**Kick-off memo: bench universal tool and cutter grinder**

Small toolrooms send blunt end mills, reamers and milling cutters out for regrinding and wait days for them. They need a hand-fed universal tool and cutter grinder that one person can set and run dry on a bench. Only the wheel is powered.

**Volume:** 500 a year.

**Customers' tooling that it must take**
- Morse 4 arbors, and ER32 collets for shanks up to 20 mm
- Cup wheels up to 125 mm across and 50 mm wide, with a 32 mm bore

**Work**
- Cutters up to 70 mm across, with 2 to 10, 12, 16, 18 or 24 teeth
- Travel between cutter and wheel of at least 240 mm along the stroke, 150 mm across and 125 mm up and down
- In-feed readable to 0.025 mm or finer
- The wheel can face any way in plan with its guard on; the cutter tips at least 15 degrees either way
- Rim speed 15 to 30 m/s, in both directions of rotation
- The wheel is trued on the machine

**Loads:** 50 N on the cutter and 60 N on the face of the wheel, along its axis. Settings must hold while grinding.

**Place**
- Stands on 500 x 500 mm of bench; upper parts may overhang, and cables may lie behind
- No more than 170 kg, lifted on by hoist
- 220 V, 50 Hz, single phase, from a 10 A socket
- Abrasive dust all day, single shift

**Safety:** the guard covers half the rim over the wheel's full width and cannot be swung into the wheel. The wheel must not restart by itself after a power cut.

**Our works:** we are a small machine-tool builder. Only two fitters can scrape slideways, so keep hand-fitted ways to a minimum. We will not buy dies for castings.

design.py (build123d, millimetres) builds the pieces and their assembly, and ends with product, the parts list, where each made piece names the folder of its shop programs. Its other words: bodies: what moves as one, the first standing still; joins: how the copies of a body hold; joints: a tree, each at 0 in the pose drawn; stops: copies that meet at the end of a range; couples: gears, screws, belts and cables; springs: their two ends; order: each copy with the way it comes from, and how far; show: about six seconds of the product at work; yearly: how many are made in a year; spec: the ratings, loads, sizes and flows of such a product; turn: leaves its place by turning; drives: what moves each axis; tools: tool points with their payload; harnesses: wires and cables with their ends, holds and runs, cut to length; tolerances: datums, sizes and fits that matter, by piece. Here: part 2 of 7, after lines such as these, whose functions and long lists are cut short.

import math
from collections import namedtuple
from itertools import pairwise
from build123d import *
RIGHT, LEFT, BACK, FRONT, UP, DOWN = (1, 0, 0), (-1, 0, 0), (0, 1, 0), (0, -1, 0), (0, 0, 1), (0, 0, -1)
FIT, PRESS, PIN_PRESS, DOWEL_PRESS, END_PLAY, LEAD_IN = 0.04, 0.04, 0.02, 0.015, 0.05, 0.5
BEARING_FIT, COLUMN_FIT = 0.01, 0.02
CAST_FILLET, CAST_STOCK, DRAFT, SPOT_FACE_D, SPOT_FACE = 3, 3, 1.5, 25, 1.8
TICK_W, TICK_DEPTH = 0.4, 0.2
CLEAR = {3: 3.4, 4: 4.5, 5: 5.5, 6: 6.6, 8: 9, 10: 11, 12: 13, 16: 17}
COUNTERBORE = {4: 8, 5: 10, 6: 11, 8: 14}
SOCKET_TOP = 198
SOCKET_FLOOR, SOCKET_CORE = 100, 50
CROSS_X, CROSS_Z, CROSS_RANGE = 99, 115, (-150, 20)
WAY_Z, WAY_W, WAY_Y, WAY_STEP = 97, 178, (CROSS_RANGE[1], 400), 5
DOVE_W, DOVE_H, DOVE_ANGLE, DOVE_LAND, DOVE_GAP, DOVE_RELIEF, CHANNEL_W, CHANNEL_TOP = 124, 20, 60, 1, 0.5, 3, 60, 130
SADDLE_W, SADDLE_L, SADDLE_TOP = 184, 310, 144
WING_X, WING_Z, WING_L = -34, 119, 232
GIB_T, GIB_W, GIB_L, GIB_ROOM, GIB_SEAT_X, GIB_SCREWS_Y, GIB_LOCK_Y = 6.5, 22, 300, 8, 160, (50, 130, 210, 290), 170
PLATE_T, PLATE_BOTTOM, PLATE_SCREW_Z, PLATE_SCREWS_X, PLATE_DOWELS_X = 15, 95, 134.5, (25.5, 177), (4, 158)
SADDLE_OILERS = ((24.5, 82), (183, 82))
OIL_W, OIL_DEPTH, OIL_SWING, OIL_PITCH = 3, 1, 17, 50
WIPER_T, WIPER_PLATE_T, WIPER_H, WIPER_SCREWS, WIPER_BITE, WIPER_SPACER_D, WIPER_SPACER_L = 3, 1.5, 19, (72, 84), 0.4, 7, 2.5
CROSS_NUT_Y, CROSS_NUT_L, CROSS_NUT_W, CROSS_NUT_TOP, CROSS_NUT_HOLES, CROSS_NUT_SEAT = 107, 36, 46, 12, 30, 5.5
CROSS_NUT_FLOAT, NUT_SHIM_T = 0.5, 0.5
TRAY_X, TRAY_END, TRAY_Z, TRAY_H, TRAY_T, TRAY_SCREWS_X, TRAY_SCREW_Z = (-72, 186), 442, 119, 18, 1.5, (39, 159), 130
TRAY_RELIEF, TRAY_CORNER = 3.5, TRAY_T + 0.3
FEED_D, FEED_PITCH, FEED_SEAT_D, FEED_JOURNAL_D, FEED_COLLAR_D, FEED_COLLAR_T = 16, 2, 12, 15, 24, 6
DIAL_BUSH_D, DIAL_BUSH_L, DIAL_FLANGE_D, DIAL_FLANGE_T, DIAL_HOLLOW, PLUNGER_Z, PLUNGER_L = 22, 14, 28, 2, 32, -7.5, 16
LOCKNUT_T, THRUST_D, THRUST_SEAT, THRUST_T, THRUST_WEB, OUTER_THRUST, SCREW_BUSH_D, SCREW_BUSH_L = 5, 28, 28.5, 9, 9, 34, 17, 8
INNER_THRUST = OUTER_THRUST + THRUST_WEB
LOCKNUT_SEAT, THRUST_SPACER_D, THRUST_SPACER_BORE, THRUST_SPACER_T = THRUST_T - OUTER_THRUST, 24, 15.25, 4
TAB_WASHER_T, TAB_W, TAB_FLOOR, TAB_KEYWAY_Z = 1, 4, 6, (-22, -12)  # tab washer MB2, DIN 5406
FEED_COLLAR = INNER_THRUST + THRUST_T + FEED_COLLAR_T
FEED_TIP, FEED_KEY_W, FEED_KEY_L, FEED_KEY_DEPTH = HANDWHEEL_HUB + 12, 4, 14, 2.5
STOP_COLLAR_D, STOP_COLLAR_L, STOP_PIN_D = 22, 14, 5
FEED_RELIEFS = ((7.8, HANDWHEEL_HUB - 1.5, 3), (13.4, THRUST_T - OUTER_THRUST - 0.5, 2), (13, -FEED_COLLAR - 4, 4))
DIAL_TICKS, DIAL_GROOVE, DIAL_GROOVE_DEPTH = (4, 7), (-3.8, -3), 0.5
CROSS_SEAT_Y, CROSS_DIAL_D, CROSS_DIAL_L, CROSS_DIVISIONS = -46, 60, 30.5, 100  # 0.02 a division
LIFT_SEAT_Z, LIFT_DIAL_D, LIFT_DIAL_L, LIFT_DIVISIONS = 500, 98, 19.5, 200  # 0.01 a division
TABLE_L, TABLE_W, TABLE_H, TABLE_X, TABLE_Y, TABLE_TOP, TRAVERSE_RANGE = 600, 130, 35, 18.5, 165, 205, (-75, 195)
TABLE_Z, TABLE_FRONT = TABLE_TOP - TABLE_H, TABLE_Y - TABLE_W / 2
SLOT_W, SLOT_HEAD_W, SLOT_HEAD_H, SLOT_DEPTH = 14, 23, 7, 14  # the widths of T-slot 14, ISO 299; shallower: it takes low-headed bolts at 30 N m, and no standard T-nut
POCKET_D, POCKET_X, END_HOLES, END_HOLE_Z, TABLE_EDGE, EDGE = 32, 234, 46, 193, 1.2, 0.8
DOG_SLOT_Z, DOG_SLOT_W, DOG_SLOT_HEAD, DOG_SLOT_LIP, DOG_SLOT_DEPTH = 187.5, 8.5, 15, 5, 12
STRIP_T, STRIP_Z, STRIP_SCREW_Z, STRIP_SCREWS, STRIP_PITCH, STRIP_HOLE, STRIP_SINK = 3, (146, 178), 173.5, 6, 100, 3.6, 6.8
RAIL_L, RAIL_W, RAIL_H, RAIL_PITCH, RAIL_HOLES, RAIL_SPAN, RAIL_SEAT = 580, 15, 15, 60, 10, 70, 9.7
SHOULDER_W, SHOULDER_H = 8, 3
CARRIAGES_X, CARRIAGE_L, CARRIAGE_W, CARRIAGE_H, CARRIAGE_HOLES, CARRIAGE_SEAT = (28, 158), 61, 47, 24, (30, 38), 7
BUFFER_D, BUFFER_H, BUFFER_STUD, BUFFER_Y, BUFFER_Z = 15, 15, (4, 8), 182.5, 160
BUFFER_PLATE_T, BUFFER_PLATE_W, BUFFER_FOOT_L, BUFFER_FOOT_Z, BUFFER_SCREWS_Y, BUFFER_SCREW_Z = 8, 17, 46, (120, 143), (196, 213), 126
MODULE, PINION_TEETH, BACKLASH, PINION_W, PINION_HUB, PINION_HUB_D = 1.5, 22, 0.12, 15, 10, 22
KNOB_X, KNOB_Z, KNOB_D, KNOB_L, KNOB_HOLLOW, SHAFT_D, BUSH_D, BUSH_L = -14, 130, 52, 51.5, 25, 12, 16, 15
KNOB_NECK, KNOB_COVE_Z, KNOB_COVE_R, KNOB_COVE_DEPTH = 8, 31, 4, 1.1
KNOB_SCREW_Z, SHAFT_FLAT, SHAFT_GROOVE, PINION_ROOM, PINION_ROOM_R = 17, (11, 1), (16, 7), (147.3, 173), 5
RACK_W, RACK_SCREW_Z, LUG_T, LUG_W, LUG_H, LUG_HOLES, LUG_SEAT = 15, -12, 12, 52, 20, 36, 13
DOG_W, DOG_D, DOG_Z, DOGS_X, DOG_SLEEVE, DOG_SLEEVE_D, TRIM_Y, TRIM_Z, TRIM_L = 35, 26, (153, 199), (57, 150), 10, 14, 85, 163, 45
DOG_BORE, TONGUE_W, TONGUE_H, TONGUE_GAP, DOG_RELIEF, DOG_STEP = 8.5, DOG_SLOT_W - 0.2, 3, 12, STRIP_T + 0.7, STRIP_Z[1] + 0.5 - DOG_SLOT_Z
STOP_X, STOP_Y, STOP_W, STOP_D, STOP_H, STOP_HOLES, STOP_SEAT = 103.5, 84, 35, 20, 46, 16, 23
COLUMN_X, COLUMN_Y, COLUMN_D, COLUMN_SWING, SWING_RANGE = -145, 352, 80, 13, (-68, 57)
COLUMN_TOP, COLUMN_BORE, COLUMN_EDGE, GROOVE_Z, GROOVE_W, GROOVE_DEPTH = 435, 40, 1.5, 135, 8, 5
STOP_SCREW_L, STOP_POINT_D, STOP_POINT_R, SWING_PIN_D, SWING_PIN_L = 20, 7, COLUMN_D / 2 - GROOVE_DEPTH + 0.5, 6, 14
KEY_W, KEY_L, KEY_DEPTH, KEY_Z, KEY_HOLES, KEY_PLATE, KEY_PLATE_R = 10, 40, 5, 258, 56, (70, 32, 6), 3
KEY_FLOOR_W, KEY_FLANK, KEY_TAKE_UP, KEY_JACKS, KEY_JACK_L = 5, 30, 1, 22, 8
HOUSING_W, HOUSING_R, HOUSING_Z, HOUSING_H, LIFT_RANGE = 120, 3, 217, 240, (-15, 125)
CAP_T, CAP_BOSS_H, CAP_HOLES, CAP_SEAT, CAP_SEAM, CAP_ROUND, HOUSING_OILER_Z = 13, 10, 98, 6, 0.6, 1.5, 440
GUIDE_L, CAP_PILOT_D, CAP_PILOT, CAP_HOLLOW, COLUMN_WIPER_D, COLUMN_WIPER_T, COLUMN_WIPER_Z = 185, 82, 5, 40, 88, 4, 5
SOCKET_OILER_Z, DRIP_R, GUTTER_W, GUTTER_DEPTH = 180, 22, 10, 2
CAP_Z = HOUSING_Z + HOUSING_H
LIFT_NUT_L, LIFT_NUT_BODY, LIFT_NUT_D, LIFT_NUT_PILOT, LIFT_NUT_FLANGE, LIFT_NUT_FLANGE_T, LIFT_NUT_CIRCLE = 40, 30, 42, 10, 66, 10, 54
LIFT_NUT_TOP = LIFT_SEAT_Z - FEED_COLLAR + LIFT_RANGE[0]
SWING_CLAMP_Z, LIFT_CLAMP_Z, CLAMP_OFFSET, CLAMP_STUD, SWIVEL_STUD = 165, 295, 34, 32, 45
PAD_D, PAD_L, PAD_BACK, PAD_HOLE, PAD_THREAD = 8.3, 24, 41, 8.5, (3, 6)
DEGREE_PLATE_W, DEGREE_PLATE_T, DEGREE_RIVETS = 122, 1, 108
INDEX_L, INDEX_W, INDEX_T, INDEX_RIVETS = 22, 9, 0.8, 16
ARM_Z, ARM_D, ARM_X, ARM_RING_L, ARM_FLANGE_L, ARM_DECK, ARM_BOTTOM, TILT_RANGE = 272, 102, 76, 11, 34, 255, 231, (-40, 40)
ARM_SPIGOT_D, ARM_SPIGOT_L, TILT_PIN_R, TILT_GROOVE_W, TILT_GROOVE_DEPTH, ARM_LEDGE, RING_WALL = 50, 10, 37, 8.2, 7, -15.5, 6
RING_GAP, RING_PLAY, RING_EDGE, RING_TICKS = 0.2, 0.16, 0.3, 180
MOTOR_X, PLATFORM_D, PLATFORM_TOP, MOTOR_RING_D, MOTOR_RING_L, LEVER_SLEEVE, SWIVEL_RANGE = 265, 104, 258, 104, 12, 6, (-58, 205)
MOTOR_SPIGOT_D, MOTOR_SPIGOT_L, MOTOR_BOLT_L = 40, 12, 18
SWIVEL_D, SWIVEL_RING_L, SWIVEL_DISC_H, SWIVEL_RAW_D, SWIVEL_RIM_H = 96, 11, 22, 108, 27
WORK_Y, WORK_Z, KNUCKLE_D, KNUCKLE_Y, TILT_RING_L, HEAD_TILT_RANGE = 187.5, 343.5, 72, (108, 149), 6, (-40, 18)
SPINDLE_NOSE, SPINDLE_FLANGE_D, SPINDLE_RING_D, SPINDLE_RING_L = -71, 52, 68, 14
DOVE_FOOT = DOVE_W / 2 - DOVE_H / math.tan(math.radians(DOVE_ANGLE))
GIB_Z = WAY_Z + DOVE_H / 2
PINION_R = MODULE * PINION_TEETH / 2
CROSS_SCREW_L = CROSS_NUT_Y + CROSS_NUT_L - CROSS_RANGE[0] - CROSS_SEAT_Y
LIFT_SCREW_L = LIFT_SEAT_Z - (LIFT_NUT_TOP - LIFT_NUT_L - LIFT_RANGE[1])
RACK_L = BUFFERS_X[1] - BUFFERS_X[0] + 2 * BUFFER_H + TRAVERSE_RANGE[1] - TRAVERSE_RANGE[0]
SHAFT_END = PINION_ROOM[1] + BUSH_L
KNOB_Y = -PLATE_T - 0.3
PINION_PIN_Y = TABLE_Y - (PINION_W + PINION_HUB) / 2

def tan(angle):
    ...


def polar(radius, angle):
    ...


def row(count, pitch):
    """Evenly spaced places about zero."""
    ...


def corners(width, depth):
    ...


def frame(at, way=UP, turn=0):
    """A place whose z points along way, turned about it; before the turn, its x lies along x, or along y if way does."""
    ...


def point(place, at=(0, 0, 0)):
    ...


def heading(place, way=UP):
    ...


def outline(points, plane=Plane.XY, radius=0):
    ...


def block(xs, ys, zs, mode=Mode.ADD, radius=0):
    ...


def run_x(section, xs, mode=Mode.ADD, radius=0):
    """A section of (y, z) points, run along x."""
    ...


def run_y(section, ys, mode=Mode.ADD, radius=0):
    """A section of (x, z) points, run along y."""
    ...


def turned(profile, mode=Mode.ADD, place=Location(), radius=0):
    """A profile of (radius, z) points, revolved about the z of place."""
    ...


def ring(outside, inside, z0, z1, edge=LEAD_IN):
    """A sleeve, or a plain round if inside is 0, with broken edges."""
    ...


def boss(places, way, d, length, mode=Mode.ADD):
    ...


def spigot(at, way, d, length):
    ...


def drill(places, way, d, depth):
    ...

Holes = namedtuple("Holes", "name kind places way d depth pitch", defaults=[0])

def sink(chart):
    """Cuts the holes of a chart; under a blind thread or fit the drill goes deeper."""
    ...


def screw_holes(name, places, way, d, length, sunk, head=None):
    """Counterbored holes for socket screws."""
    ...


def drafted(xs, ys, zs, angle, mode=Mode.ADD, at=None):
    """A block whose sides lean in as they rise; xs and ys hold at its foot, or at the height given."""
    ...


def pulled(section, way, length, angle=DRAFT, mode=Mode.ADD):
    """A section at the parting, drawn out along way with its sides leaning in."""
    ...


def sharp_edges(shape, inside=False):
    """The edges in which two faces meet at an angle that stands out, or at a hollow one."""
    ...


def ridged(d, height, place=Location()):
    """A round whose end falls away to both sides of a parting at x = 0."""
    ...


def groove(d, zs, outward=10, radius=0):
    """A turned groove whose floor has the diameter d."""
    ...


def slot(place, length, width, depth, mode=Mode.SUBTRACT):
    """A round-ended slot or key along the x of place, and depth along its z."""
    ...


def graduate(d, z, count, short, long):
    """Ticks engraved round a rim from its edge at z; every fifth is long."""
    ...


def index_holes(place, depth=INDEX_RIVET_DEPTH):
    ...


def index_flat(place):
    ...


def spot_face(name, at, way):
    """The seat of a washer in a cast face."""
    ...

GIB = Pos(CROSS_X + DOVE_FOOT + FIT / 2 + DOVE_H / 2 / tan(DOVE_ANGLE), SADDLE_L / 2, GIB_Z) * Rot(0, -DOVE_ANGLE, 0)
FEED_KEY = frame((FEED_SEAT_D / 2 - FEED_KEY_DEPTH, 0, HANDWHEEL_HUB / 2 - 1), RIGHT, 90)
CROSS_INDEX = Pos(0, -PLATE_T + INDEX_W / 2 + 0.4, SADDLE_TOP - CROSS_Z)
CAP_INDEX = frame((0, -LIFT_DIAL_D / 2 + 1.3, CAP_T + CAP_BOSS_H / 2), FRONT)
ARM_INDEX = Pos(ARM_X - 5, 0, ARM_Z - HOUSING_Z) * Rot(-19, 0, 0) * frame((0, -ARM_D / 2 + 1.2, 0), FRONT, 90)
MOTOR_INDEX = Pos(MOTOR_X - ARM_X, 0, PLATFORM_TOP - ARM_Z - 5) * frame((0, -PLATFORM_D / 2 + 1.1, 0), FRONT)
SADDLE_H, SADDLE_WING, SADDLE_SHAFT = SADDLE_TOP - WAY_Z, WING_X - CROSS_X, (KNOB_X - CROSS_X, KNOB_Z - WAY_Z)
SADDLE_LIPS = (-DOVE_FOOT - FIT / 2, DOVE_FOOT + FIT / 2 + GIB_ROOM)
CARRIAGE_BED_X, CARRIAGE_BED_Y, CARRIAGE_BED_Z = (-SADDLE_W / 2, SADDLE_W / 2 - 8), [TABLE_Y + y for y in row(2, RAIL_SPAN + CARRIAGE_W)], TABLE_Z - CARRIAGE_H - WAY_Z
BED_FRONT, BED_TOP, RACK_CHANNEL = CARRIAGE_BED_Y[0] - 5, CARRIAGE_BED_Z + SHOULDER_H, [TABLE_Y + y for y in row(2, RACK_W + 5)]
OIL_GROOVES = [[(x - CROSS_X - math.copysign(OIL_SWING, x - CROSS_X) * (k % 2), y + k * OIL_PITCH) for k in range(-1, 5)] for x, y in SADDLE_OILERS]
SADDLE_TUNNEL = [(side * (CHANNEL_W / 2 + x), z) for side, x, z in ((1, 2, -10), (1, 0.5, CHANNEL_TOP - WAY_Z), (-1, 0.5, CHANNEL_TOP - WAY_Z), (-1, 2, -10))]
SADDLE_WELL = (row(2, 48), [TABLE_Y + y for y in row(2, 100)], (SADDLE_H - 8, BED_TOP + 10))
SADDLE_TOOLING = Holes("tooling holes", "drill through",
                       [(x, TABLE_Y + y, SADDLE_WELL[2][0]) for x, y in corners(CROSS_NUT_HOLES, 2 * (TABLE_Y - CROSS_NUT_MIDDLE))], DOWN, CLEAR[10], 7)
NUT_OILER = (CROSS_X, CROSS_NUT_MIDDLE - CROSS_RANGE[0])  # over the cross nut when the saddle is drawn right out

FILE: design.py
SADDLE_HOLES = [
    Holes("oilers", "ream", [(x - CROSS_X, y, SADDLE_H) for x, y in (*SADDLE_OILERS, NUT_OILER)], DOWN, 8, 10),
    # Oil ways, gib screws, bush seat and fastenings
    Holes("oil ways", "drill", [(x - CROSS_X, y, 0) for x, y in SADDLE_OILERS], UP, 5, SADDLE_H - 11),
    Holes("oil way to the nut", "drill through", [(0, NUT_OILER[1], SADDLE_H)], DOWN, 4, SADDLE_TOP - CHANNEL_TOP),
    *(Holes("buffer plate", "tap", [(x, y, BUFFER_SCREW_Z - WAY_Z) for y in BUFFER_SCREWS_Y], way, 6, 14) for x, way in ((SADDLE_WING, RIGHT), (SADDLE_W / 2, LEFT))),
    Holes("gib screws", "tap through", [(SADDLE_W / 2, y, DOVE_H / 2) for y in GIB_SCREWS_Y], LEFT, 6, 31),
    Holes("gib lock", "tap through", [(SADDLE_W / 2, GIB_LOCK_Y, DOVE_H / 2)], LEFT, 8, 31),
    Holes("rear bush", "ream through", [(SADDLE_SHAFT[0], WING_L, SADDLE_SHAFT[1])], FRONT, BUSH_D, WING_L - PINION_ROOM[1]),
    Holes("front plate screws", "tap", [(x - CROSS_X, 0, PLATE_SCREW_Z - WAY_Z) for x in PLATE_SCREWS_X], BACK, 8, 16),
    Holes("front plate dowels", "ream", [(x - CROSS_X, 0, PLATE_SCREW_Z - WAY_Z) for x in PLATE_DOWELS_X], BACK, 6 - DOWEL_PRESS, 11),
    Holes("carriages", "tap", [(x + dx - CROSS_X, TABLE_Y + y + dy, CARRIAGE_BED_Z) for x in CARRIAGES_X for y in row(2, RAIL_SPAN) for dx, dy in corners(*CARRIAGE_HOLES)],
         DOWN, 4, 11),
    Holes("stop block", "tap through", [(STOP_X + x - CROSS_X, STOP_Y, SADDLE_H) for x in row(2, STOP_HOLES)], DOWN, 6, SADDLE_TOP - CHANNEL_TOP),
    Holes("dust tray", "tap", [(x - CROSS_X, SADDLE_L, TRAY_SCREW_Z - WAY_Z) for x in TRAY_SCREWS_X], FRONT, 5, 11),
    Holes("wipers", "tap", [(side * x, SADDLE_L, DOVE_H / 2) for side in (-1, 1) for x in WIPER_SCREWS], FRONT, 4, 9),
]


def saddle_well():
    with BuildPart() as well:
        drafted(*SADDLE_WELL, -5)
        fillet(well.edges(), CAST_FILLET)
    return well.part


def make_saddle():
    """Cross slide with a wing for the traverse shaft, and a bed whose front shoulder aligns the carriages."""
    half, roof, (shaft_x, shaft_z), well = SADDLE_W / 2, DOVE_H + DOVE_GAP, SADDLE_SHAFT, saddle_well()
    left, right = ([(lip + side * run, z) for run, z in ((DOVE_LAND, 0), (DOVE_LAND, DOVE_LAND * tan(DOVE_ANGLE)), (roof / tan(DOVE_ANGLE), roof))]
                   for side, lip in zip((-1, 1), SADDLE_LIPS))
    with BuildPart() as saddle:
        block((-half, half), (0, SADDLE_L), (0, SADDLE_H))
        block((SADDLE_WING, -half), (0, WING_L), (WING_Z - WAY_Z, SADDLE_H))
        chamfer(saddle.edges().filter_by(Axis.Y).group_by(Axis.Z)[-1].filter_by(lambda e: abs(e.center().X + half) > 1), 1)
        fillet(saddle.edges().filter_by(Axis.Z).sort_by_distance((-half, WING_L, SADDLE_H))[0], 10)
        block(CARRIAGE_BED_X, (BED_FRONT, CARRIAGE_BED_Y[1]), (SADDLE_H, BED_TOP))
        for ys, floor in ((CARRIAGE_BED_Y, CARRIAGE_BED_Z), (RACK_CHANNEL, SADDLE_H)):
            block(CARRIAGE_BED_X, ys, (floor, BED_TOP), Mode.SUBTRACT)
        # Dovetail with room for the gib, the tunnel over the nut, and oil grooves in the flats
        run_y(right + left[::-1], (0, SADDLE_L), Mode.SUBTRACT)
        run_y(SADDLE_TUNNEL, (0, SADDLE_L), Mode.SUBTRACT, CAST_FILLET)
        with BuildSketch():
            for start, end in (leg for zigzag in OIL_GROOVES for leg in pairwise(zigzag)):
                SlotCenterPoint((Vector(start) + Vector(end)) / 2, end, OIL_W)
        extrude(amount=OIL_DEPTH, mode=Mode.SUBTRACT)
        # Groove for the traverse shaft and window for its pinion
        block([shaft_x + x for x in row(2, SHAFT_GROOVE[0])], (0, PINION_ROOM[0]), (0, shaft_z + SHAFT_GROOVE[1]), Mode.SUBTRACT)
        block((SADDLE_WING - 10, -half), PINION_ROOM, (0, SADDLE_H), Mode.SUBTRACT, PINION_ROOM_R)
        add(well, mode=Mode.SUBTRACT)
        sink([*SADDLE_HOLES, SADDLE_TOOLING])
    return saddle.part


GIB_DIMPLES = [Holes(name, "seat", [tuple(point(GIB.inverse(), (GIB_SEAT_X + 6, y, GIB_Z))) for y in ys], tuple(heading(GIB.inverse(), LEFT)), d, 6)
               for name, ys, d in (("dimples for the gib screws", GIB_SCREWS_Y, 6.5), ("dimple for the lock", [GIB_LOCK_Y], 8.5))]


def make_gib():
    """Takes up the play of the cross dovetail; its screws stand in flat dimples. Origin: middle of the sliding face"""
    lean = GIB_T / tan(DOVE_ANGLE)
    with BuildPart() as gib:
        run_y([(-GIB_W / 2, 0), (GIB_W / 2, 0), (GIB_W / 2 + lean, -GIB_T), (lean - GIB_W / 2, -GIB_T)], row(2, GIB_L))
        sink(GIB_DIMPLES)
    return gib.part


def wiper(thickness, gap, hole):
    """Follows the flat and the flank of the way at a gap. Origin: at the level of the way, on its middle line"""
    with BuildPart() as blade:
        flank = [(DOVE_FOOT + gap + z / tan(DOVE_ANGLE), z) for z in (WIPER_H, gap)]
        extrude(outline([*flank, (SADDLE_W / 2 - 1, gap), (SADDLE_W / 2 - 1, WIPER_H)], radius=1), thickness, dir=UP)
        drill([(x, DOVE_H / 2, 0) for x in WIPER_SCREWS], UP, hole, thickness)
    return blade.part


def make_way_wiper():
    return wiper(WIPER_T, -WIPER_BITE, WIPER_SPACER_D + 0.2)


def make_wiper_plate():
    return wiper(WIPER_PLATE_T, 1, CLEAR[4])


FRONT_PLATE_HOLES = [
    *screw_holes("fixing screws", [(x - CROSS_X, -PLATE_T, PLATE_SCREW_Z - CROSS_Z) for x in PLATE_SCREWS_X], BACK, 8, PLATE_T, 8),
    Holes("dowels", "ream through", [(x - CROSS_X, -PLATE_T, PLATE_SCREW_Z - CROSS_Z) for x in PLATE_DOWELS_X], BACK, 6, PLATE_T),
    Holes("bush of the traverse shaft", "ream through", [(KNOB_X - CROSS_X, -PLATE_T, KNOB_Z - CROSS_Z)], BACK, BUSH_D, PLATE_T),
    Holes("bush of the cross screw", "ream through", [(0, -PLATE_T, 0)], BACK, SCREW_BUSH_D, PLATE_T),
]


def make_front_plate():
    """Carries the bearings of the cross screw and the front bush of the traverse shaft. Origin: on the screw, at the rear face."""
    with BuildPart() as plate:
        block((SADDLE_WING, SADDLE_W / 2), (-PLATE_T, 0), (PLATE_BOTTOM - CROSS_Z, SADDLE_TOP - CROSS_Z))
        chamfer(plate.edges().group_by(Axis.Y)[0], LEAD_IN)
        drill([(0, CROSS_SEAT_Y + INNER_THRUST, 0)], BACK, THRUST_SEAT, PLATE_T)
        drill([(0, CROSS_SEAT_Y + OUTER_THRUST, 0)], FRONT, THRUST_SEAT, PLATE_T)
        sink([*FRONT_PLATE_HOLES, index_holes(CROSS_INDEX)])
    return plate.part


# The cross nut's own frame: in the middle of its thread, z along the screw and y upward
CROSS_NUT_FOOT, CROSS_NUT_BOLT = WAY_Z + NUT_SHIM_T - CROSS_Z, 6 + 2 * CROSS_NUT_FLOAT
CROSS_NUT_CHART = [*(Holes("fixing screws", kind, [(x, CROSS_NUT_TOP, 0) for x in row(2, CROSS_NUT_HOLES)], FRONT, d, CROSS_NUT_TOP - floor)
                     for kind, d, floor in (("drill through", CROSS_NUT_BOLT, CROSS_NUT_FOOT), ("seat", COUNTERBORE[6], CROSS_NUT_SEAT))),
                   Holes("oil cup", "drill through", [(0, CROSS_NUT_TOP, 0)], FRONT, CROSS_NUT_BOLT, CROSS_NUT_TOP - FEED_D / 2 + FEED_PITCH)]


def make_cross_nut():
    """Bronze nut with an oil cup. It floats on its screws in the channel of the base until the feed screw has centred it"""
    with BuildPart() as nut:
        block(row(2, CROSS_NUT_W), (CROSS_NUT_FOOT, CROSS_NUT_TOP), row(2, CROSS_NUT_L))
        chamfer(nut.edges().filter_by(Plane.XZ), EDGE)
        drill([(0, 0, -CROSS_NUT_L / 2)], UP, FEED_D, CROSS_NUT_L)
        sink(CROSS_NUT_CHART)
    return nut.part


def make_nut_shim():
    """Chosen to bring the cross nut to the height of its screw once the ways are scraped"""
    with BuildPart() as shim:
        block(row(2, CROSS_NUT_W), row(2, CROSS_NUT_L), (0, NUT_SHIM_T), radius=2)
        drill([(x, 0, 0) for x in row(2, CROSS_NUT_HOLES)], UP, CROSS_NUT_BOLT, NUT_SHIM_T)
    return shim.part


def feed_nose():
    """From the tip to the collar: dome nut thread, keyed seat, locknut thread and journal."""
    seat, journal, shoulder = (FEED_SEAT_D - FIT) / 2, (FEED_JOURNAL_D - FIT) / 2, FEED_COLLAR_T - FEED_COLLAR
    step = FEED_RELIEFS[0][1]
    return [(4, FEED_TIP), (5, FEED_TIP - 1), (5, step), (seat - LEAD_IN, step), (seat, step - LEAD_IN), (seat, -DIAL_BUSH_L), (journal - LEAD_IN, -DIAL_BUSH_L),
            (journal, -DIAL_BUSH_L - LEAD_IN), (journal, shoulder), (FEED_COLLAR_D / 2, shoulder), (FEED_COLLAR_D / 2, -FEED_COLLAR)]


def feed_tail(length):
    """From the far end to the collar: the feed thread."""
    return [(FEED_D / 2 - 1.5, -length), (FEED_D / 2, 1.5 - length), (FEED_D / 2, -FEED_COLLAR)]


def feed_end(length):
    """From the far end to the feed thread: the seat of the stop collar."""
    seat, end = (FEED_SEAT_D - FIT) / 2, -length - STOP_COLLAR_L
    return [(seat - LEAD_IN, end), (seat, end + LEAD_IN), (seat, -length)]


def stop_pin_hole(d, z):
    return Holes("spring pin", "drill through", [(d / 2, 0, z)], LEFT, STOP_PIN_D, d)


def feed_screw(length, tab=False):
    """Origin: at the handwheel's seat, z outward"""
    with BuildPart() as screw:
        turned([(0, FEED_TIP), *feed_nose(), *reversed(feed_end(length) + feed_tail(length)), (0, -length - STOP_COLLAR_L)])
        for d, z, width in FEED_RELIEFS:
            groove(d, (z, z + width))
        slot(FEED_KEY, FEED_KEY_L, FEED_KEY_W, FEED_KEY_W)
        if tab:
            slot(frame((TAB_FLOOR, 0, sum(TAB_KEYWAY_Z) / 2), RIGHT, 90), TAB_KEYWAY_Z[1] - TAB_KEYWAY_Z[0] + TAB_W, TAB_W, TAB_W)
        sink([stop_pin_hole(FEED_SEAT_D, -length - STOP_COLLAR_L / 2)])
    return screw.part


def make_cross_screw():
    return feed_screw(CROSS_SCREW_L)


def make_lift_screw():
    return feed_screw(LIFT_SCREW_L, tab=True)


def make_thrust_spacer():
    """Raises the lift screw's locknut above the cap, where a hook spanner reaches it"""
    with BuildPart() as spacer:
        ring(THRUST_SPACER_D, THRUST_SPACER_BORE, 0, THRUST_SPACER_T, RING_EDGE)
    return spacer.part


STOP_COLLAR_PIN = stop_pin_hole(STOP_COLLAR_D, STOP_COLLAR_L / 2)


def make_stop_collar():
    """Pinned on the far end of a feed screw, it meets the nut at the end of the travel"""
    with BuildPart() as collar:
        ring(STOP_COLLAR_D, FEED_SEAT_D, 0, STOP_COLLAR_L)
        sink([STOP_COLLAR_PIN])
    return collar.part


def make_dial_bush():
    """Clamped between shoulder and handwheel; the dial slips on it to zero"""
    with BuildPart() as bush:
        ring(DIAL_BUSH_D - FIT, FEED_SEAT_D, -DIAL_BUSH_L, 0)
        ring(DIAL_FLANGE_D, FEED_SEAT_D, -DIAL_BUSH_L, DIAL_FLANGE_T - DIAL_BUSH_L, RING_EDGE)
    return bush.part


DIAL_FLOOR = DIAL_FLANGE_T + END_PLAY - DIAL_BUSH_L


def dial_holes(d):
    """The friction plunger's thread, and the way to it"""
    rim, depth = [(d / 2, 0, PLUNGER_Z)], (d - DIAL_BUSH_D) / 2
    return [Holes("way to the plunger", "drill", rim, LEFT, 6.5, depth - PLUNGER_L), Holes("plunger", "tap through", rim, LEFT, 6, depth + 1)]


def dial(d, length, divisions):
    """Graduated drum, hollow over the locknuts."""
    with BuildPart() as drum:
        ring(d, DIAL_BUSH_D, -length, -END_PLAY)
        drill([(0, 0, DIAL_FLOOR)], DOWN, DIAL_HOLLOW, length)
        groove(d - 2 * DIAL_GROOVE_DEPTH, DIAL_GROOVE)
        sink(dial_holes(d))
        graduate(d, -length, divisions, *DIAL_TICKS)
    return drum.part


def make_cross_dial():
    return dial(CROSS_DIAL_D, CROSS_DIAL_L, CROSS_DIVISIONS)


def make_lift_dial():
    return dial(LIFT_DIAL_D, LIFT_DIAL_L, LIFT_DIVISIONS)


def make_dust_tray():
    """Rides behind the saddle and keeps grit off the cross way. Origin: under the middle of its floor."""
    width, depth, bend = TRAY_X[1] - TRAY_X[0], TRAY_END - SADDLE_L, 2 * TRAY_T
    with BuildPart() as tray:
        for plane, span, length in ((Plane.XZ, width, depth), (Plane.YZ, depth, width)):
            with BuildSketch(plane) as channel:
                Rectangle(span, TRAY_H, align=(Align.CENTER, Align.MIN))
                fillet(channel.vertices().group_by(Axis.Y)[0], bend)
                with Locations((0, TRAY_T)):
                    RectangleRounded(span - 2 * TRAY_T, 2 * TRAY_H, bend - TRAY_T, align=(Align.CENTER, Align.MIN), mode=Mode.SUBTRACT)
            extrude(amount=length / 2 - TRAY_CORNER, both=True)
        with Locations(*corners(width, depth)):
            Box(*[2 * TRAY_RELIEF] * 3, mode=Mode.SUBTRACT)
        drill([(x - sum(TRAY_X) / 2, -depth / 2, TRAY_SCREW_Z - TRAY_Z) for x in TRAY_SCREWS_X], BACK, CLEAR[5], TRAY_T)
    return tray.part


# Table and traverse

SHOULDER_Y = (-(RAIL_SPAN + RAIL_W) / 2 - SHOULDER_W, -(RAIL_SPAN + RAIL_W) / 2)
TABLE_HOLES = [
    *(Holes("end threads", "tap", [(x, y, END_HOLE_Z - TABLE_Z) for y in row(2, END_HOLES)], way, 6, 12) for x, way in zip(row(2, TABLE_L), (RIGHT, LEFT))),
    *(Holes("dust strip", "tap", [(x, y, STRIP_SCREW_Z - TABLE_Z) for x in row(STRIP_SCREWS, STRIP_PITCH)], way, 3, 7) for y, way in zip(row(2, TABLE_W), (BACK, FRONT))),
    # Threads in the underside
    Holes("rails", "tap", [(x, y, 0) for x in row(RAIL_HOLES, RAIL_PITCH) for y in row(2, RAIL_SPAN)], UP, 4, 9),
    Holes("rack lugs", "tap", [(x, y, 0) for x, y in corners(RACK_L + LUG_T, LUG_HOLES)], UP, 5, 9),
]


def make_table():
    """Origin: middle of the underside."""
    ends, front, dog_z = row(2, TABLE_L), -TABLE_W / 2, DOG_SLOT_Z - TABLE_Z
    floor, throat, head = TABLE_H - SLOT_DEPTH, SLOT_W / 2, SLOT_HEAD_W / 2
    with BuildPart() as table:
        block(ends, row(2, TABLE_W), (0, TABLE_H))
        block(ends, (-throat, throat), (floor, TABLE_H), Mode.SUBTRACT)
        block(ends, (-head, head), (floor, floor + SLOT_HEAD_H), Mode.SUBTRACT)
        drill([(x, 0, floor) for x in (-POCKET_X, POCKET_X)], UP, POCKET_D, SLOT_DEPTH)
        chamfer(table.edges().group_by(Axis.Z)[-1], TABLE_EDGE)
        block(ends, (front, front + DOG_SLOT_LIP), [dog_z + z for z in row(2, DOG_SLOT_W)], Mode.SUBTRACT)
        block(ends, (front + DOG_SLOT_LIP, front + DOG_SLOT_DEPTH), [dog_z + z for z in row(2, DOG_SLOT_HEAD)], Mode.SUBTRACT)
        # Shoulder that the front rail is laid against
        block(row(2, RAIL_L), SHOULDER_Y, (-SHOULDER_H, 0))
        sink(TABLE_HOLES)
    return table.part


def make_dust_strip():
    """Skirt over the rails. Origin: on the row of screws, at the face that lies on the table."""
    with BuildPart() as strip:
        block(row(2, TABLE_L), [z - STRIP_SCREW_Z for z in STRIP_Z], (0, STRIP_T))
        with Locations(*[(x, 0, STRIP_T) for x in row(STRIP_SCREWS, STRIP_PITCH)]):
            CounterSinkHole(STRIP_HOLE / 2, STRIP_SINK / 2, counter_sink_angle=90)
    return strip.part


RACK_LINE, RACK_PITCH = KNOB_Z + PINION_R - TABLE_Z, math.pi * MODULE
RACK_GAPS = [(KNOB_X - TABLE_X + RACK_L / 2) % RACK_PITCH - RACK_L / 2 + k * RACK_PITCH for k in range(1, int(RACK_L / RACK_PITCH) - 1)]
RACK_HOLES = [Holes("end threads", "tap", [(x, 0, RACK_SCREW_Z)], way, 6, 14) for x, way in zip(row(2, RACK_L), (RIGHT, LEFT))]


def make_rack():
    """Module 1.5, teeth downward. Origin: middle of the face under the table"""
    tips, root = RACK_LINE - MODULE, RACK_LINE + 1.25 * MODULE
    wide, narrow = RACK_PITCH / 4 + MODULE * tan(20), RACK_PITCH / 4 - 1.25 * MODULE * tan(20)
    gaps = [(gap + x, z) for gap in RACK_GAPS for x, z in ((-wide, tips), (-narrow, root), (narrow, root), (wide, tips))]
    with BuildPart() as rack:
        run_y([(-RACK_L / 2, 0), (-RACK_L / 2, tips), *gaps, (RACK_L / 2, tips), (RACK_L / 2, 0)], row(2, RACK_W))
        sink(RACK_HOLES)
    return rack.part


LUG_CHART = [Holes("rack screw", "drill through", [(-LUG_T / 2, 0, RACK_SCREW_Z)], RIGHT, CLEAR[6], LUG_T),
             *screw_holes("fixing screws", [(0, y, -LUG_H) for y in row(2, LUG_HOLES)], UP, 5, LUG_H, LUG_H - LUG_SEAT, 9.5)]


def make_rack_lug():
    """Holds one end of the rack under the table, and meets a buffer at the end of the traverse."""
    with BuildPart() as lug:
        block(row(2, LUG_T), row(2, LUG_W), (-LUG_H, 0))
        sink(LUG_CHART)
    return lug.part


BUFFER_THREAD = Holes("buffer", "tap through", [(0, 0, BUFFER_PLATE_T)], DOWN, BUFFER_STUD[0], BUFFER_PLATE_T)
BUFFER_PLATE_HOLES = [BUFFER_THREAD, Holes("fixing screws", "drill through", [(y - BUFFER_Y, BUFFER_SCREW_Z - BUFFER_Z, BUFFER_PLATE_T) for y in BUFFER_SCREWS_Y],
                                           DOWN, CLEAR[6], BUFFER_PLATE_T)]


def make_buffer_plate():
    """Screwed to a side of the saddle, it holds a buffer up between rack and rear rail. Origin: on the buffer's axis"""
    half, (low, high) = BUFFER_PLATE_W / 2, (z - BUFFER_Z for z in BUFFER_FOOT_Z)
    with BuildPart() as plate:
        extrude(outline([(-half, low), (BUFFER_FOOT_L - half, low), (BUFFER_FOOT_L - half, high), (half, high), (half, half), (-half, half)], radius=3), BUFFER_PLATE_T, dir=UP)
        sink(BUFFER_PLATE_HOLES)
    return plate.part


PINION_PIN = Holes("cross pin", "ream through", [(-PINION_HUB_D / 2, 0, PINION_W + PINION_HUB / 2)], RIGHT, 4 - PIN_PRESS, PINION_HUB_D)

def make_pinion():
    """22 involute teeth, module 1.5, with a pinned hub"""
    base, root, tip = PINION_R * math.cos(math.radians(20)), PINION_R - 1.25 * MODULE, PINION_R + MODULE

    def involute(radius):
        angle = math.acos(base / radius)
        return math.degrees(math.tan(angle) - angle)

    half = 90 / PINION_TEETH - math.degrees(BACKLASH / 2 / PINION_R) + involute(PINION_R)
    radii = [base + (tip - base) * k / 4 for k in range(5)]
    with BuildPart() as pinion:
        with BuildSketch(mode=Mode.PRIVATE) as tooth:
            with BuildLine():
                flanks = [Spline(*[polar(r, side * (half - involute(r))) for r in radii]) for side in (-1, 1)]
                ThreePointArc(flanks[0] @ 1, (tip, 0), flanks[1] @ 1)
                Polyline(flanks[0] @ 0, polar(root - 1, -half), polar(root - 1, half), flanks[1] @ 0)
            make_face()
        with BuildSketch():
            Circle(root)
            with PolarLocations(0, PINION_TEETH):
                add(tooth.sketch)
        extrude(amount=PINION_W)
        boss([(0, 0, PINION_W)], UP, PINION_HUB_D, PINION_HUB)
        drill([(0, 0, 0)], UP, SHAFT_D, PINION_W + PINION_HUB)
        sink([PINION_PIN])
    return pinion.part


SHAFT_L, SHAFT_FLAT_Z = SHAFT_END - KNOB_Y + KNOB_L - KNOB_HOLLOW - 1, [SHAFT_END - KNOB_Y + KNOB_SCREW_Z + z for z in row(2, SHAFT_FLAT[0])]
SHAFT_PIN = Holes("cross pin", "ream through", [(-SHAFT_D / 2, 0, SHAFT_END - PINION_PIN_Y)], RIGHT, PINION_PIN.d, SHAFT_D)


def make_traverse_shaft():
    """From the rear bush to the knob, with the pinion's pin hole and a flat for the knob's set screw"""
    with BuildPart() as shaft:
        ring(SHAFT_D - FIT, 0, 0, SHAFT_L)
        block((-SHAFT_D, SHAFT_FLAT[1] - SHAFT_D / 2), row(2, SHAFT_D), SHAFT_FLAT_Z, Mode.SUBTRACT)
        sink([SHAFT_PIN])
    return shaft.part


# The knob's outside from each end, and its hollow from the face
KNOB_BACK = [(11, 0), (11, KNOB_NECK), (KNOB_D / 2 - 1.5, KNOB_NECK), (KNOB_D / 2, KNOB_NECK + 1.5)]
KNOB_FRONT = [(KNOB_D / 2 - 2, KNOB_L), (KNOB_D / 2, KNOB_L - 2)]
KNOB_INSIDE = [(19 + LEAD_IN, KNOB_L), (19, KNOB_L - LEAD_IN), (19, KNOB_L - KNOB_HOLLOW + 5), (SHAFT_D / 2, KNOB_L - KNOB_HOLLOW - 1)]
KNOB_HOLES = [*(Holes("tommy hole", "drill through", [(*polar(KNOB_D / 2, angle), KNOB_L - 9)], (*polar(-1, angle), 0), 6.5, 8) for angle in (90, 210, 330)),
              Holes("set screw", "tap through", [(-KNOB_D / 2, 0, KNOB_SCREW_Z)], RIGHT, 6, (KNOB_D - SHAFT_D) / 2 + 1)]


def make_traverse_knob():
    """Two knurled bands with a cove between them, a hollow face and three tommy holes."""
    with BuildPart() as knob:
        turned([(SHAFT_D / 2, 0), *KNOB_BACK, *reversed(KNOB_FRONT), *KNOB_INSIDE])
        with Locations((0, 0, KNOB_COVE_Z)):
            Torus(KNOB_D / 2 - KNOB_COVE_DEPTH + KNOB_COVE_R, KNOB_COVE_R, mode=Mode.SUBTRACT)
        sink(KNOB_HOLES)
    return knob.part


DOG_HOLES = [Holes("clamp bolt", "drill through", [(0, -DOG_D, 0)], BACK, DOG_BORE, DOG_D),
             Holes("trim screw", "tap through", [(-DOG_W / 2, TRIM_Y - TABLE_FRONT, TRIM_Z - DOG_SLOT_Z)], RIGHT, 8, DOG_W)]


def make_dog():
    """Table stop with a tongue in the front slot and a trim screw. Origin: on its bolt, at the table's front face."""
    low, high = (z - DOG_SLOT_Z for z in DOG_Z)
    with BuildPart() as dog:
        block(row(2, DOG_W), (-DOG_D, 0), (low, high))
        chamfer(dog.edges().group_by(Axis.Y)[0], EDGE)
        # Relief over the dust strip, and the tongue on both sides of the bolt
        block(row(2, DOG_W), (-DOG_RELIEF, 0), (low, DOG_STEP), Mode.SUBTRACT)
        block(row(2, DOG_W), (0, TONGUE_H), row(2, TONGUE_W))
        block(row(2, TONGUE_GAP), (0, TONGUE_H), row(2, TONGUE_W), Mode.SUBTRACT)
        sink(DOG_HOLES)
    return dog.part


def make_dog_sleeve():
    with BuildPart() as sleeve:
        ring(DOG_SLEEVE_D, DOG_BORE, 0, DOG_SLEEVE)
    return sleeve.part


STOP_CHART = screw_holes("fixing screws", [(x, 0, STOP_H) for x in row(2, STOP_HOLES)], DOWN, 6, STOP_H, STOP_H - STOP_SEAT)


def make_stop_block():
    with BuildPart() as stop:
        block(row(2, STOP_W), row(2, STOP_D), (0, STOP_H))
        chamfer(stop.edges().group_by(Axis.Z)[-1], EDGE)
        sink(STOP_CHART)
    return stop.part


# Column

# Heights above the column's lower end
COLUMN_L, COLUMN_SEAT, COLUMN_GROOVE, KEYWAY_START = (z - SOCKET_FLOOR for z in (
    COLUMN_TOP, LIFT_NUT_TOP - LIFT_NUT_FLANGE_T, GROOVE_Z, KEY_Z + LIFT_RANGE[0] - KEY_L / 2 - 5))
# The scribed line that the degree plate is read against
COLUMN_MARK, COLUMN_MARK_Y = [SOCKET_TOP - SOCKET_FLOOR + z for z in (1, 13)], 0.3 - COLUMN_D / 2
LIFT_NUT_SCREWS = [polar(LIFT_NUT_CIRCLE / 2, angle) for angle in (30, 150, 270)]
# A pin at each end of the swing, where it meets the point of the stop screw
SWING_GAP = math.degrees(math.atan2(STOP_POINT_D / 2, STOP_POINT_R) + math.asin(SWING_PIN_D / 2 / math.hypot(STOP_POINT_D / 2, STOP_POINT_R)))
SWING_PINS = [90 - COLUMN_SWING - swing - math.copysign(SWING_GAP, swing) for swing in SWING_RANGE]
COLUMN_HOLES = [Holes("lift nut", "tap", [(x, y, COLUMN_SEAT) for x, y in LIFT_NUT_SCREWS], DOWN, 5, 10),
                *(Holes("swing stop pin", "ream", [(*polar(COLUMN_D / 2 - GROOVE_DEPTH, angle), COLUMN_GROOVE)], (*polar(-1, angle), 0), SWING_PIN_D - PIN_PRESS,
                       SWING_PIN_L + LEAD_IN - GROOVE_DEPTH) for angle in SWING_PINS)]


def make_column():
    """Ground hollow bar with the housing's vee keyway, the lift nut's seat and the groove that keeps it in its socket. Origin: its lower end."""
    with BuildPart() as column:
        ring(COLUMN_D - COLUMN_FIT, COLUMN_BORE, 0, COLUMN_L, COLUMN_EDGE)
        with BuildSketch(Plane(frame((0, COLUMN_MARK_Y, sum(COLUMN_MARK) / 2), FRONT, 90))):
            SlotCenterToCenter(COLUMN_MARK[1] - COLUMN_MARK[0], 0.1)
        extrude(amount=1, taper=-45, mode=Mode.SUBTRACT)
        # Nut seat, keyway and groove
        drill([(0, 0, COLUMN_SEAT)], UP, LIFT_NUT_FLANGE + 1, COLUMN_L)
        drill([(0, 0, COLUMN_SEAT)], DOWN, LIFT_NUT_D, LIFT_NUT_PILOT + 2)
        with BuildSketch(Plane(frame((0, COLUMN_D / 2 - KEY_DEPTH, COLUMN_L), BACK, 90))):
            SlotOverall(2 * (COLUMN_L - KEYWAY_START), KEY_FLOOR_W)
        extrude(amount=KEY_DEPTH + 1, taper=-KEY_FLANK, mode=Mode.SUBTRACT)
        groove(COLUMN_D - 2 * GROOVE_DEPTH, [COLUMN_GROOVE + z for z in row(2, GROOVE_W)])
        sink(COLUMN_HOLES)
    return column.part


# Angle, inner radius and length of each tick
DEGREE_TICKS = [(angle, COLUMN_D / 2 + 2, 5 if angle % 10 else 9) for angle in range(-180, 1, 2)]


def make_degree_plate():
    """Scale of the column's swing, in steps of 2 degrees."""
    with BuildPart() as plate:
        block(row(2, DEGREE_PLATE_W), row(2, DEGREE_PLATE_W), (0, DEGREE_PLATE_T), radius=3)
        drill([(0, 0, 0)], UP, COLUMN_D + 2, DEGREE_PLATE_T)
        drill([(x, y, 0) for x, y in corners(DEGREE_RIVETS, DEGREE_RIVETS)], UP, 2.2, DEGREE_PLATE_T)
        with BuildSketch(Plane.XY.offset(DEGREE_PLATE_T)):
            add([Rot(0, 0, angle) * Pos(radius + length / 2, 0) * Face.make_rect(length, TICK_W) for angle, radius, length in DEGREE_TICKS])
        extrude(amount=-TICK_DEPTH, mode=Mode.SUBTRACT)
    return plate.part


PAD_DRAW = Holes("draw thread", "tap", [(0, 0, 0)], UP, *PAD_THREAD)


def make_clamp_pad():
    """Brass wedge that a lever's stud drives against the column. Its hollow meets it at 34 degrees, too steep to stick; it is put in and drawn out on an M3 rod.

    Origin: its rear end"""
    with BuildPart() as pad:
        ring(PAD_D, 0, 0, PAD_L)
        drill([(CLAMP_OFFSET, -PAD_D, PAD_BACK)], BACK, COLUMN_D - COLUMN_FIT, 2 * PAD_D)
        sink([PAD_DRAW])
    return pad.part


LIFT_NUT_CHART = screw_holes("fixing screws", [(x, y, 0) for x, y in LIFT_NUT_SCREWS], DOWN, 5, LIFT_NUT_FLANGE_T, 6, 9.5)


def make_lift_nut():
    """Flanged bronze nut, sunk into the top of the column; a gutter leads the oil that drips from the cap to its thread"""
    with BuildPart() as nut:
        ring(LIFT_NUT_FLANGE, 0, -LIFT_NUT_FLANGE_T, 0)
        spigot((0, 0, -LIFT_NUT_FLANGE_T), DOWN, LIFT_NUT_D - FIT, LIFT_NUT_PILOT)
        spigot((0, 0, 0), DOWN, LIFT_NUT_BODY, LIFT_NUT_L)
        drill([(0, 0, 0)], DOWN, FEED_D, LIFT_NUT_L)
        slot(frame((0, DRIP_R / 2, 0), DOWN, 90), DRIP_R + GUTTER_W, GUTTER_W, GUTTER_DEPTH)
        sink(LIFT_NUT_CHART)
    return nut.part


HOUSING_ARM_Z, HOUSING_KEY_Z = ARM_Z - HOUSING_Z, KEY_Z - HOUSING_Z
LIFT_CLAMP, HOUSING_OILER = [(-HOUSING_W / 2, -CLAMP_OFFSET, LIFT_CLAMP_Z - HOUSING_Z)], [(-HOUSING_W / 2, 0, HOUSING_OILER_Z - HOUSING_Z)]
HOUSING_HOLES = [
    Holes("clamp lever", "tap", LIFT_CLAMP, RIGHT, 10, HOUSING_W / 2 - PAD_BACK + 4),
    Holes("oiler", "ream", HOUSING_OILER, RIGHT, 8, 10),
    # Ways for pad and oil, and fastenings
    Holes("clamp pad", "drill through", LIFT_CLAMP, RIGHT, PAD_HOLE, 50),
    Holes("oil way", "drill through", HOUSING_OILER, RIGHT, 5, (HOUSING_W - COLUMN_D) / 2 + 1),
    Holes("cap screws", "tap", [(x, y, HOUSING_H) for x, y in corners(CAP_HOLES, CAP_HOLES)], DOWN, 6, 16),
    Holes("arm bolt", "tap", [(ARM_X + ARM_SPIGOT_L, 0, HOUSING_ARM_Z)], LEFT, 16, 28),
    Holes("tilt stop pin", "ream", [(ARM_X, 0, HOUSING_ARM_Z + TILT_PIN_R)], LEFT, 8 - PIN_PRESS, 14),
    Holes("guide key", "tap", [(0, HOUSING_W / 2, HOUSING_KEY_Z + z) for z in row(2, KEY_HOLES)], FRONT, 5, 12),
]


def make_column_housing():
    """Square sleeve on the column, with the boss for the motor arm. Origin: middle of its lower face."""
    half, r = HOUSING_W / 2, COLUMN_D / 2
    with BuildPart() as housing:
        block((-half, half), (-half, half), (0, HOUSING_H), radius=HOUSING_R)
        boss([(half - 5, 0, HOUSING_ARM_Z)], RIGHT, ARM_D, ARM_X - half + 5)
        turned([(0, 0), (r + 1, 0), (r, 1), (r, GUIDE_L), (0, GUIDE_L)], Mode.SUBTRACT)
        index_flat(ARM_INDEX)
        # Relief above the guide bore, groove for the wiper, spigot for the arm, and the window for the guide key
        drill([(0, 0, GUIDE_L)], UP, CAP_PILOT_D, HOUSING_H - GUIDE_L)
        drill([(0, 0, COLUMN_WIPER_Z)], UP, COLUMN_WIPER_D, COLUMN_WIPER_T)
        spigot((ARM_X, 0, HOUSING_ARM_Z), RIGHT, ARM_SPIGOT_D - FIT, ARM_SPIGOT_L)
        slot(frame((0, half, HOUSING_KEY_Z), FRONT, 90), KEY_L, KEY_W, half - r + 2)
        sink([*HOUSING_HOLES, index_holes(ARM_INDEX)])
    return housing.part


def make_column_wiper():
    """Felt ring in the foot of the housing; it keeps grit out and oil in"""
    with BuildPart() as felt:
        boss([(0, 0, 0)], UP, COLUMN_WIPER_D, COLUMN_WIPER_T)
        drill([(0, 0, 0)], UP, COLUMN_D - 1, COLUMN_WIPER_T)
    return felt.part


KEY_TONGUE = (KEY_L - 0.2, KEY_W - END_PLAY, (HOUSING_W - COLUMN_D) / 2 + KEY_DEPTH)
KEY_ROOT = -KEY_TONGUE[2] - KEY_TAKE_UP  # the floor of the keyway
KEY_CHART = [Holes("fixing screws", "drill through", [(x, 0, KEY_PLATE[2]) for x in row(2, KEY_HOLES)], DOWN, CLEAR[5], KEY_PLATE[2]),
             Holes("jack screws", "tap through", [(x, y, KEY_PLATE[2]) for x, y in corners(KEY_HOLES, KEY_JACKS)], DOWN, 5, KEY_PLATE[2])]


def make_guide_key():
    """Reaches through the housing's rear wall into the column's vee. Four jack screws set it free of play, and two screws lock it on them"""
    length, width, thickness = KEY_PLATE
    with BuildPart() as key:
        block(row(2, length), row(2, width), (0, thickness), radius=KEY_PLATE_R)
        slot(frame((0, 0, 0), DOWN), *KEY_TONGUE, Mode.ADD)
        for side in (-1, 1):
            flank = [(side * (KEY_FLOOR_W / 2 + z * tan(KEY_FLANK)), KEY_ROOT + z) for z in (0, KEY_DEPTH)]
            run_x([*flank, (side * KEY_W, KEY_ROOT)], row(2, KEY_L), Mode.SUBTRACT)
        sink(KEY_CHART)
    return key.part


CAP_WEB = [LIFT_SEAT_Z - z - CAP_Z for z in (INNER_THRUST, OUTER_THRUST)]
CAP_CHART = screw_holes("fixing screws", [(x, y, CAP_T) for x, y in corners(CAP_HOLES, CAP_HOLES)], DOWN, 6, CAP_T, CAP_T - CAP_SEAT)
# From the oiler in the rear edge to a drip hole over the lift nut
CAP_OILER = (0, HOUSING_W / 2, CAP_T / 2 - 0.5)
CAP_OIL_WAYS = [Holes("oiler", "ream", [CAP_OILER], FRONT, 8, 10), Holes("oil way", "drill", [CAP_OILER], FRONT, 5, HOUSING_W / 2 - DRIP_R),
                Holes("drip hole", "drill", [(0, DRIP_R, -CAP_PILOT)], UP, 4, CAP_PILOT + CAP_OILER[2])]


def make_column_cap():
    """Hangs the housing on the lift screw, between two thrust bearings. Origin: on the housing's top."""
    with BuildPart() as cap:
        block(row(2, HOUSING_W), row(2, HOUSING_W), (0, CAP_T), radius=HOUSING_R)
        chamfer(cap.edges().group_by(Axis.Z)[0], CAP_SEAM)
        fillet(cap.edges().group_by(Axis.Z)[-1], CAP_ROUND)
        boss([(0, 0, CAP_T)], UP, LIFT_DIAL_D, CAP_BOSS_H)
        index_flat(CAP_INDEX)
        # Pilot and bearing seats
        spigot((0, 0, 0), DOWN, CAP_PILOT_D - FIT, CAP_PILOT)
        drill([(0, 0, CAP_WEB[0])], UP, SCREW_BUSH_D, THRUST_WEB)
        for z, way in zip(CAP_WEB, (DOWN, UP)):
            drill([(0, 0, z)], way, THRUST_SEAT, CAP_T)
        drill([(0, 0, CAP_T)], UP, CAP_HOLLOW, CAP_BOSS_H)
        sink([*CAP_CHART, *CAP_OIL_WAYS, index_holes(CAP_INDEX)])
    return cap.part


def make_index_plate():
    """The mark that a scale is read against."""
    with BuildPart() as plate:
        block(row(2, INDEX_L), row(2, INDEX_W), (0, INDEX_T), radius=1)
        drill([(x, 0, 0) for x in row(2, INDEX_RIVETS)], UP, 2.2, INDEX_T)
        block(row(2, TICK_W), row(2, INDEX_W), (INDEX_T - TICK_DEPTH, INDEX_T), Mode.SUBTRACT)
    return plate.part


def ring_ticks(length):
    return min(3.5, length * 0.4), min(6, length * 0.7)


def ring_screw(d, length, wall):
    """The thread of a scale ring's set screw"""
    return Holes("set screw", "tap through", [(d / 2, 0, (length + RING_GAP) / 2)], LEFT, 3, wall + 1)


def scale_ring(d, length, wall):
    """A ring of degrees, read at z = 0; it is set to zero on its step, and fixed by a set screw."""
    with BuildPart() as band:
        ring(d, d - 2 * wall, RING_GAP, length, RING_EDGE)
        graduate(d, 0, RING_TICKS, *ring_ticks(length))
        sink([ring_screw(d, length, wall)])
    return band.part


def ring_seat(d, wall=RING_WALL):
    return d - 2 * wall - RING_PLAY


# Diameter, length and wall
SCALES = {"arm": (ARM_D, ARM_RING_L, RING_WALL), "motor": (MOTOR_RING_D, MOTOR_RING_L, RING_WALL), "swivel": (SWIVEL_D, SWIVEL_RING_L, RING_WALL),
          "tilt": (KNUCKLE_D, TILT_RING_L, RING_WALL), "spindle": (SPINDLE_RING_D, SPINDLE_RING_L, (SPINDLE_RING_D - SPINDLE_FLANGE_D) / 2)}


# Wheelhead

def make_arm_ring():
    return scale_ring(*SCALES["arm"])


def make_motor_ring():
    return scale_ring(*SCALES["motor"])


# The arm's own frame: on the tilt axis, at the housing's boss
ARM_REACH, (ARM_LOW, ARM_MIDDLE, ARM_HIGH) = MOTOR_X - ARM_X, (z - ARM_Z for z in (ARM_BOTTOM, ARM_DECK, PLATFORM_TOP))
# Seat of the washer, and bolt holes
ARM_WASHER_SEAT, ARM_SEAT_R = ((ARM_FLANGE_L, 2 * ARM_FLANGE_L), row(2, 52), (ARM_LEDGE, ARM_D / 2)), 9
ARM_HOLES = [Holes("arm bolt", "drill through", [(ARM_SPIGOT_L + 1, 0, 0)], RIGHT, CLEAR[16], ARM_FLANGE_L - ARM_SPIGOT_L),
             Holes("clamp stud", "drill through", [(ARM_REACH, 0, ARM_HIGH - MOTOR_SPIGOT_L - 1)], DOWN, CLEAR[12], ARM_HIGH - ARM_LOW - MOTOR_SPIGOT_L),
             spot_face("seat of the lever's sleeve", (ARM_REACH, 0, ARM_LOW), UP)]


def arm_casting():
    """A round flange, cut down to a deck that ends in the motor's platform, with a flat for the index plate; parted along its middle."""
    r, back, end, (_, flat, z) = PLATFORM_D / 2, ARM_FLANGE_L + 2.5, ARM_REACH + 20, point(MOTOR_INDEX, (0, -INDEX_W / 2 - 1, 0))
    deck = outline([(back, ARM_MIDDLE), (end, ARM_MIDDLE), (end, ARM_D), (back, ARM_D)], Plane.XZ, 6)
    belly = outline([(ARM_FLANGE_L, -ARM_D / 2 - 4), (ARM_REACH - r, ARM_LOW), (end, ARM_LOW), (end, -ARM_D), (ARM_FLANGE_L, -ARM_D)], Plane.XZ)
    with BuildPart() as platform:
        for way, height in ((DOWN, ARM_MIDDLE - ARM_LOW + SPOT_FACE), (UP, ARM_HIGH - ARM_MIDDLE + CAST_STOCK + 1)):
            ridged(PLATFORM_D, height, frame((ARM_REACH, 0, ARM_MIDDLE), way, 90))
        split(bisect_by=Plane.ZX)
        fillet(platform.edges().filter_by(GeomType.ELLIPSE).filter_by_position(Axis.Z, -ARM_D, ARM_MIDDLE), 4)
    with BuildPart() as casting:
        ridged(ARM_D, ARM_REACH + CAST_STOCK + 1, frame((ARM_REACH, 0, 0), LEFT))
        for section in (deck, belly):
            pulled(section, BACK, r, -1, Mode.SUBTRACT)
        add(platform.part)
        split(bisect_by=Plane.ZX)
        fillet(sharp_edges(casting.part, inside=True).sort_by(Axis.Z)[-1], CAST_FILLET)
        mirror(about=Plane.XZ)
        run_x([(flat, ARM_D), (flat, z), (-r - 1, z - 10), (-r - 1, ARM_D)], (ARM_REACH - r, ARM_REACH + r), Mode.SUBTRACT)
    return casting.part
